**Background**

Chip factories that grow silicon layers on 300 mm wafers need a regular supply of susceptors. A susceptor is the disc that carries one wafer level in a lamp-heated epitaxy reactor, soaks up the lamps' heat and turns while gas flows over the wafer. It is a wear part, sold alone.

We make parts for hot process chambers. We have grinding, milling, quartz fusing, turning, sintering, brazing, vacuum furnaces and vapour coating, with suppliers of technical ceramics, carbon, quartz and refractory metals.

**Goals**

- 1,500 a year, at a works cost of €1,500 or less.
- Wafer temperature even within 3 °C at 1,100 °C.
- At rest, wafer touched only in its outer 3 mm; its face flush with the surround within 0.2 mm at growth.
- Wafer never more than 1.5 mm off centre.
- A wafer lowered at 10 mm/s must not float. Purge gas must reach its back and carry dopant away.
- Life of 3,000 wafers.

**Constraints**

- Wafer: SEMI M1, 300 ± 0.2 mm by 0.775 ± 0.02 mm, 128 g. Hot, its middle hangs about 0.16 mm below its edge. The robot places it within 0.3 mm of the axis, cold or hot.
- Support: three upright quartz tips with 5 mm ball ends, on a 350 mm circle at 120°. No sideways play, cold or hot.
- Lift pins: three, on a 227 mm circle in line with the tips; 4 mm shanks, 60° flared heads of 5.4 mm. They fall by their own weight and rest at least 0.3 mm below the wafer.
- Surrounding preheat ring: 378 mm bore. Radial gap 1.5 to 3.5 mm, cold or hot.
- Mass up to 750 g, for quick heating.
- Loading at 700 to 900 °C, growth up to 1,150 °C, 60 rpm, 10 to 1,013 mbar equal on both sides.
- Hydrogen, hydrogen chloride and trichlorosilane on every face. Impurities below 10 ppm.
- Survives a gloved palm pressing with 150 N.

**Design reasoning**

**What heat and gas do to a light wafer**

The working loads are small. The wafer weighs 1.3 N, which over its area is only 18 Pa. The harder cases are heat, trapped gas and handling.

A disc that expands 4.3 millionths per kelvin grows 175 mm × 4.3e-6 × 1,130 K = 0.85 mm at the support circle, while the quartz below hardly grows. Trapped gas needs little pressure to lift the wafer. The palm's 150 N is far above any load in service, so it sets the thickness.

**Graphite under a carbide skin**

The disc must conduct heat well, stay clean and resist hot hydrogen chloride. I weigh solid silicon carbide against graphite with a silicon carbide coat.

At the size I arrive at, solid carbide weighs about 345 cm³ × 3.2 g/cm³ = 1.10 kg. Meeting 750 g would mean taking about 1 mm off the thickness everywhere. Every hole would also have to be cut in hard ceramic, which the €1,500 aim cannot carry.

Graphite cuts easily and spreads heat. About 319 cm³ at 1.83 g/cm³ gives some 585 g, and a 100 µm coat adds 85 g. I order isostatic graphite that expands 4.1 to 4.3 millionths per kelvin, to match the coat's 4.3, and have it purified to 5 ppm of ash at most.

**Letting the gas out from under the wafer**

The simplest pocket has a solid floor. With a 0.4 mm gap and hydrogen at 2.1e-5 Pa·s, lowering at 10 mm/s builds a mean pressure of 1.5 × 2.1e-5 × 0.15² × 0.01 / 0.0004³ = 111 Pa. That is six times the wafer's weight, so it floats and skates.

About 40 holes of 8 mm would vent it, but each would show the lower lamps a clear spot of wafer. I choose many fine vents instead: 1 mm drilled, 0.8 mm once coated. The floor has a centre vent and 41 rings, 3.5 mm apart, 3,937 vents in all. Their open area is 1,979 mm², so the gas moves at about 0.36 m/s. The back pressure is 32 × 2.1e-5 × 0.0029 × 0.36 / 0.0008² = about 1 Pa.

The same vents let hydrogen reach the wafer's back and dopant drain into the purge below. Eight more rings run through the rim, which brings the total to 5,653.

**A pocket that holds only the edge**

The pocket is 301.5 mm in graphite and 301.3 mm coated. The largest wafer has 0.55 mm free on each side when cold, against the robot's 0.3 mm. Loading at 900 °C is the loose case: the pocket has grown 1.1 mm and the wafer has not, so the smallest wafer can stray 1.3 mm. A pocket 1 mm larger would allow 1.8 mm and fail.

The wafer rests on a 5 mm ledge that slopes inward by 1°. A hot wafer bowed by 0.16 mm slopes only 0.12° at its edge, so nothing but the edge touches. The wall is 0.68 mm high, which puts the top of the wafer's edge 0.08 mm above the rim and the middle of the hot, bowed wafer 0.08 mm below it. A wall of 0.8 mm would put the edge 0.04 mm low and the middle 0.20 mm low, or 0.3 mm with tolerances, and fail.

The floor starts 1.08 mm below the rim and is dished a further 0.15 mm. Without the dish, the hot wafer's middle would hang 0.16 mm nearer to the floor than its edge does. With it, the gap stays near 0.38 mm throughout. Outside the pocket, a rim 35 mm wide makes up for heat lost at the wafer's edge.

**Three tips and no play**

Round sockets centred on the cold tips would need 0.85 mm free round each tip to allow for growth. Cold, the disc could then wander by that much, and the wafer has only 0.25 mm to spare beyond the robot's error.

I cut three blind radial slots with 90° flanks instead. Each ball bears on both flanks, so the slots fix centre and angle while the disc grows outward. Each slot is 10 mm long and 6 mm wide at the mouth. The ball can run 2 mm either way, of which growth takes 0.85 mm.

The slot is 2.2 mm deep, which leaves 0.28 mm over the ball's crown once coated and 1.6 mm of graphite above. Disc and wafer put 2.6 N on each tip, or 1.8 N on each flank. No vent is drilled within 7 mm of a tip's centre, since it would break into the slot or crowd it.

**Pins that sink out of the way**

The pin holes are 4.7 mm, 4.5 mm coated, which leaves 0.5 mm on the diameter for a 4 mm shank. A 60° seat, 5.8 mm across in graphite, lets the flared head sink about 0.25 mm below the coated floor. That puts it about 0.6 mm under the wafer. Two vents are left out at each pin, where they would fall in the hole or nick the seat.

**How thin the floor can be**

At its centre the floor is 2.57 mm of graphite, 2.77 mm coated. The coat is far stiffer than the graphite, so it carries most of the bending. I treat the floor as a solid plate held on the 350 mm circle and pressed over 80 mm. The moment is 150 / 4π × (1.2 ln(175/40) + 1) = 33 N·mm per mm of width. Two coats of 0.1 mm, 2.67 mm apart, then see 33 / (0.1 × 2.67) = 124 MPa. At a vent's edge I estimate 220 MPa, against a strength near 450 MPa. A floor 1 mm thinner would raise that to about 350 MPa, too little margin for a brittle skin. The rim is 3.8 mm in graphite, 4.0 mm coated.

**Turning, drilling and coating on edge**

At 1,500 a year there is no case for moulding to shape. Each disc starts as a slice sawn from a billet and is turned in two chuckings, with pocket, ledge, dish and rim cut from one zero. A ball mill and a 90° chamfer mill cut the slots, hence their round ends and roots.

The vents take a stock 1 mm drill and are less than four diameters deep. At an assumed second a hole, drilling takes about an hour and a half a disc. From the second ring outward the pattern repeats in 12 sectors, apart from the gaps at pins and tips.

The coat would crack over sharp edges, so the outer edges have a 0.5 mm radius and the pocket's lip 0.25 mm. A brush rounds the vent mouths to about 0.1 mm. Washing and purifying follow, once all cutting is done.

The coat grows by vapour deposition in two runs of 50 µm, with the disc standing on edge and turned half round between runs. Lying on rests, the bare graphite would sag under its own weight and the coat would keep that shape.

**Fitting it in the reactor**

The disc is one piece with no bought parts beyond the graphite; tips and pins are the reactor's. It is lowered onto the three tips and turned lightly to and fro until every flank seats. The pins are dropped in and checked for free fall. Then the disc is levelled, its gap is checked in rotation, the robot is taught, and a bake and etch precede production.

**Check against the brief**

- Cost and 1,500 a year: neither shown. Graphite, stock drills and a single piece serve both, but the works cost and the capacity have to be worked out. Drilling alone takes 1,500 × 1.57 h = about 2,360 hours a year.
- Evenness within 3 °C: to be tested.
- Contact in the outer 3 mm: met, at the edge only.
- Flush within 0.2 mm: met. The edge is 0.08 mm high as sized, and the hot wafer's bow puts its middle 0.16 − 0.08 = 0.08 mm low. Wall, ledge and wafer tolerances and an off-centre wafer add about 0.10 mm either way, so the edge lies at most 0.18 mm high and the middle at most 0.18 mm low.
- Off centre by 1.5 mm at most: met, 1.3 mm.
- No floating: met, about 1 Pa against 18 Pa.
- Purge reaching the back: to be tested.
- Life of 3,000 wafers: to be tested.
- Robot placement: met, 0.55 mm free against 0.3 mm.
- No play on the tips: met once seated.
- Pins: depth met, with heads about 0.6 mm below the wafer. Free fall is missed when hot if the reactor holds the pins upright on their cold circle: the holes move outward by up to 0.55 mm, and a centred shank has only 0.25 mm free on each side. The buyer must still say how far the pins can shift or lean. If that is too little, the holes and their seats must be lengthened radially. Free fall is then to be tested, cold and hot.
- Ring gap: met, 1.9 mm hot to 3.0 mm cold.
- Mass: met, about 670 g.
- Impurities: met for the graphite by the order, 5 ppm at most; to be tested for the coat.
- Heat, gases, speed and pressure range: to be tested. The coat covers every face, and the disc bears no pressure difference.
- Palm of 150 N: to be tested in the floor, where I estimate 220 MPa in the coat at a vent, against a strength near 450 MPa. Missed if the disc is pressed while on its tips. Even with the palm at its middle, each flank then takes about 37 N instead of 1.8 N. Contact stress grows with the cube root of load, so my estimate of 200 MPa in service becomes about 550 MPa. The disc must not be leaned on in the reactor. Before release, the slots need hollow flanks that fit the ball more closely, and these must bear the palm's 150 N in a test on the tips, pressed right over one of them, which then carries it all. Their radius has still to be worked out, so that the ball bears on both coated flanks without play at every tolerance. The model still lacks these hollow flanks.

Some weak spots stay open. A hard knock chips the coat, and one pinhole ends the disc's life, since it cannot be repaired; packing and a pinhole check have still to be settled. The marks left by the coating rests carry only one 50 µm run, so the life test must cover them, and the runs must grow thicker if they wear through. Weight alone may not seat the last flank if friction exceeds about 0.32, hence the turning to and fro. The coat must also match within 10 µm between top and underside, or it bows the floor.

design.py (build123d, millimetres) builds the pieces and their assembly, and ends with product, the parts list, where each made piece names the folder of its shop programs. Its other words: bodies: what moves as one, the first standing still; order: each copy with the way it comes from, and how far; show: about six seconds of the product at work; stands: false if it is held, hung or bolted down; spins: how it spins; part_of: the larger machine; carries: the load of its use; yearly: how many are made in a year; spec: the ratings, loads, sizes and flows of such a product.

FILE: design.py
"""Perforated susceptor of a 300 mm single-wafer epitaxy reactor: one graphite disc, coated with SiC."""
from math import asin, cos, degrees, dist, radians, sin, sqrt, tan

from build123d import *
from build123d.topology import SkipClean


# Sizes are those of the graphite; the coat grows on every face.
COAT_UM = 100  # in two runs, so that no rest mark stays bare
EXPANSION = (4.1, 4.3)  # of the graphite in ppm per K, to match the coat's 4.3
ASH_PPM = 5  # at most, once purified

# Disc
DISC_D = 372
THICKNESS = 3.8  # over a flat underside
BEVEL_WIDTH = 2.5  # the border falls gently to the edge
BEVEL_DROP = 0.2
EDGE_RADIUS = 0.5  # the coat would crack over a sharp edge

# Wafer pocket 300, for a SEMI M1 wafer of 300 x 0.775
WAFER_D = 300
POCKET_D = WAFER_D + 1.5
WALL_HEIGHT = 0.68  # the hot wafer's edge lies 0.08 above the rim, its middle 0.08 below
WALL_RADIUS = 0.25  # at lip and foot
LEDGE_WIDTH = 5
LEDGE_ANGLE = 1  # so that only the wafer's edge touches
FLOOR_D = 289
FLOOR_DEPTH = 1.08  # at its edge
DISH = 0.15  # follows the hot wafer's sag, so that the gas gap is even

# The reactor's three arms: each has a lift pin and a support tip
ARMS = 3
FIRST_ARM = 30
PIN_CIRCLE_D = 227
PIN_HOLE_D = 4.7  # 4.4 at least when coated, for a pin's shank of 4
SEAT_D = 5.8
SEAT_ANGLE = 60  # sinks the pin's flared head of 5.4 below the floor
PIN_HOLE_BREAK = 0.2  # at the underside
SUPPORT_CIRCLE_D = 350
SLOT_LENGTH = 10  # radial, so that the disc stays centred as it grows
SLOT_WIDTH = 6  # at the mouth
SLOT_ANGLE = 90  # a ball-ended quartz tip of 5 bears on both flanks, without play
SLOT_DEPTH = 2.2  # the root stays clear of the tip
SLOT_RADIUS = 1.6

# Vents, in concentric rings
VENT_D = 1  # 0.8 when coated; through in the rim as in the floor
VENT_RADIUS = 0.1  # both mouths are brushed round for the coat, and drawn sharp
RING_PITCH = 3.5
SECTORS = 12  # the rings repeat so many times round the disc
FLOOR_COUNTS = [6, 12, 12, 24, 24, 24, 36, 36, 48, 48, 48, 60, 60, 60, 72, 72, 84, 84, 84, 96, 96, 96,
                108, 108, 120, 120, 120, 132, 132, 132, 144, 144, 144, 156, 156, 168, 168, 168, 180, 180, 180]
RIM_COUNTS = [204, 204, 216, 216, 216, 228, 228, 228]
FIRST_RIM_RING_D = 309.5
PIN_KEEP_OUT = 3  # no vent's centre lies this near to a pin's
SUPPORT_KEEP_OUT = 7  # nor this near to a support tip's

# Corners of the half section, as (radius, height)
FLOOR_Z = THICKNESS - FLOOR_DEPTH
UNDER_EDGE = (DISC_D / 2, 0)
TOP_EDGE = (DISC_D / 2, THICKNESS - BEVEL_DROP)
BEVEL_START = (DISC_D / 2 - BEVEL_WIDTH, THICKNESS)
WALL_LIP = (POCKET_D / 2, THICKNESS)
WALL_FOOT = (POCKET_D / 2, THICKNESS - WALL_HEIGHT)
LEDGE_EDGE = (POCKET_D / 2 - LEDGE_WIDTH, THICKNESS - WALL_HEIGHT - LEDGE_WIDTH * tan(radians(LEDGE_ANGLE)))
FLOOR_EDGE = (FLOOR_D / 2, FLOOR_Z)
CORNER_RADII = {UNDER_EDGE: EDGE_RADIUS, TOP_EDGE: EDGE_RADIUS, WALL_LIP: WALL_RADIUS, WALL_FOOT: WALL_RADIUS}
DISH_RADIUS = (FLOOR_D / 2) ** 2 / (2 * DISH) + DISH / 2
DISH_CENTRE = (0, FLOOR_Z - DISH + DISH_RADIUS)
ARM_ANGLES = [FIRST_ARM + arm * 360 / ARMS for arm in range(ARMS)]

# The disc as delivered: each size with its tolerance either way
COATED = {
    "coat_um": (COAT_UM, 15),  # but for the rest marks, which have one run
    "top_less_underside_um": (0, 10),  # an uneven coat would bow the floor
    "outside_d": (DISC_D + 2 * COAT_UM / 1000, 0.15),
    "thickness": (THICKNESS + 2 * COAT_UM / 1000, 0.08),
    "wall_height": (WALL_HEIGHT, 0.03),
    "ledge_out_of_plane": (0, 0.04),
    "dish": (DISH, 0.05),
}


def polar(radius, angle):
    return radius * cos(radians(angle)), radius * sin(radians(angle))


def floor_z(radius):
    return DISH_CENTRE[1] - sqrt(DISH_RADIUS ** 2 - radius ** 2)


def vent_rings():
    """Radius, count and stagger (in pitches from an arm) of each ring.
    Every second ring is staggered, but for the one that runs through the pin holes."""
    for first, counts in ((RING_PITCH, FLOOR_COUNTS), (FIRST_RIM_RING_D / 2, RIM_COUNTS)):
        for ring, count in enumerate(counts):
            radius = first + ring * RING_PITCH
            at_pins = abs(radius - PIN_CIRCLE_D / 2) < PIN_KEEP_OUT
            yield radius, count, 0.5 if ring % 2 and not at_pins else 0


def kept_solid(place):
    """The graphite has no vents at the pin seats and over the support slots."""
    return any(dist(place, polar(PIN_CIRCLE_D / 2, arm)) < PIN_KEEP_OUT
               or dist(place, polar(SUPPORT_CIRCLE_D / 2, arm)) < SUPPORT_KEEP_OUT for arm in ARM_ANGLES)


def vent_places():
    places = [polar(radius, FIRST_ARM + (vent + stagger) * 360 / count)
              for radius, count, stagger in vent_rings() for vent in range(count)]
    return [(0, 0)] + [place for place in places if not kept_solid(place)]


def half_section():
    """Its corners, and the angles that part the dish's arc: each face ends between two rings of vents."""
    between = [radius + RING_PITCH / 2 for radius, _, _ in vent_rings()]
    underside = [(radius, 0) for radius in between]
    rim = [(radius, THICKNESS) for radius in reversed(between) if radius > POCKET_D / 2]
    floor = [0, *(radius for radius in between if radius < FLOOR_D / 2), FLOOR_D / 2]
    corners = [(0, FLOOR_Z - DISH), (0, 0), *underside, UNDER_EDGE, TOP_EDGE, BEVEL_START, *rim,
               WALL_LIP, WALL_FOOT, LEDGE_EDGE, FLOOR_EDGE]
    return corners, [degrees(asin(radius / DISH_RADIUS)) - 90 for radius in floor]


def make_susceptor():
    with BuildPart() as slot:
        with BuildSketch():
            SlotOverall(SLOT_LENGTH, SLOT_WIDTH)
        extrude(amount=SLOT_DEPTH, taper=SLOT_ANGLE / 2)
        fillet(slot.edges().group_by(Axis.Z)[-1], SLOT_RADIUS)

    # The faces of rings and sectors stay unmerged: one face with thousands of holes is too heavy to mesh.
    with SkipClean(), BuildPart() as susceptor:
        # Disc with its pocket, ledge and dished floor
        with BuildLine(Plane.XZ) as section:
            corners, dish_angles = half_section()
            FilletPolyline(corners, radius=[CORNER_RADII.get(corner, 0) for corner in corners[1:-1]])
            for inner, outer in zip(dish_angles, dish_angles[1:]):
                CenterArc(DISH_CENTRE, DISH_RADIUS, inner, outer - inner)
        sector = revolve(Face(section.wire()), Axis.Z, 360 / SECTORS, clean=False, mode=Mode.PRIVATE)
        with PolarLocations(0, SECTORS):
            add(sector, clean=False)

        # Three blind V slots in the underside
        with PolarLocations(SUPPORT_CIRCLE_D / 2, ARMS, FIRST_ARM):
            add(slot.part, clean=False, mode=Mode.SUBTRACT)

        # Lift pin holes with their seats
        with Locations((0, 0, floor_z(PIN_CIRCLE_D / 2))), PolarLocations(PIN_CIRCLE_D / 2, ARMS, FIRST_ARM):
            CounterSinkHole(PIN_HOLE_D / 2, SEAT_D / 2, THICKNESS, SEAT_ANGLE)
        with PolarLocations(PIN_CIRCLE_D / 2, ARMS, FIRST_ARM), Locations(Rotation(X=180)):
            CounterSinkHole(PIN_HOLE_D / 2, PIN_HOLE_D / 2 + PIN_HOLE_BREAK, 1, 90)

        # Vents
        with Locations(vent_places()):
            Hole(VENT_D / 2, THICKNESS + 1)
    return susceptor.part


if __name__ == "__main__":
    assembly = Compound(children=[
        Location((0, 0, 0)) * make_susceptor(),  # Susceptor-1
    ])

product = {
    "name": "Perforated susceptor for 300 mm epitaxy",
    "yearly": 1500,
    "part_of": "single-wafer epitaxy reactor",
    # The grade is purified isostatic graphite
    "pieces": {"Susceptor": {"folder": "susceptor", "material": "graphite", "finish": "#a8aab3 matt silicon carbide"}},
    # The reactor's shaft carries and turns it by the slots
    "stands": False,
    "bodies": {"disc": ["Susceptor-1"]},
    "spins": {"axis": [0, 0, 1], "at": [0, 0, 0]},
    "show": [{"move": {"spin": 3 * 360}, "seconds": 6, "steady": True}],
    "order": [{"put": ["Susceptor-1"]}],
    "carries": [{"on": ["Susceptor-1"], "newtons": 1.3}],  # one wafer of 128 g
    "spec": {
        "size": [DISC_D, DISC_D, THICKNESS],  # as drawn, before the coat
        "coated": COATED,
        "grams": 670,  # of which the coat is 85
        "wafer": WAFER_D,
        "mates": [
            ["Susceptor-1", "wafer pocket 300", [0, 0, THICKNESS - WALL_HEIGHT], [0, 0, 1]],
            # The reactor's tips and pins follow no standard
            *[["Susceptor-1", "support tip recess", [*polar(SUPPORT_CIRCLE_D / 2, arm), 0], [0, 0, -1]]
              for arm in ARM_ANGLES],
            *[["Susceptor-1", "lift pin seat", [*polar(PIN_CIRCLE_D / 2, arm), floor_z(PIN_CIRCLE_D / 2)], [0, 0, 1]]
              for arm in ARM_ANGLES],
        ],
        "vacuum": ["Susceptor-1"],  # wholly inside the chamber: it bears no pressure
        "mbar": 10,  # the lowest; recipes run up to 1013
        "wetted": ["Susceptor-1"],
        "meets": ["H2", "HCl", "SiHCl3"],
        "range_c": [20, 1150],
        "rpm": 60,
    },
}
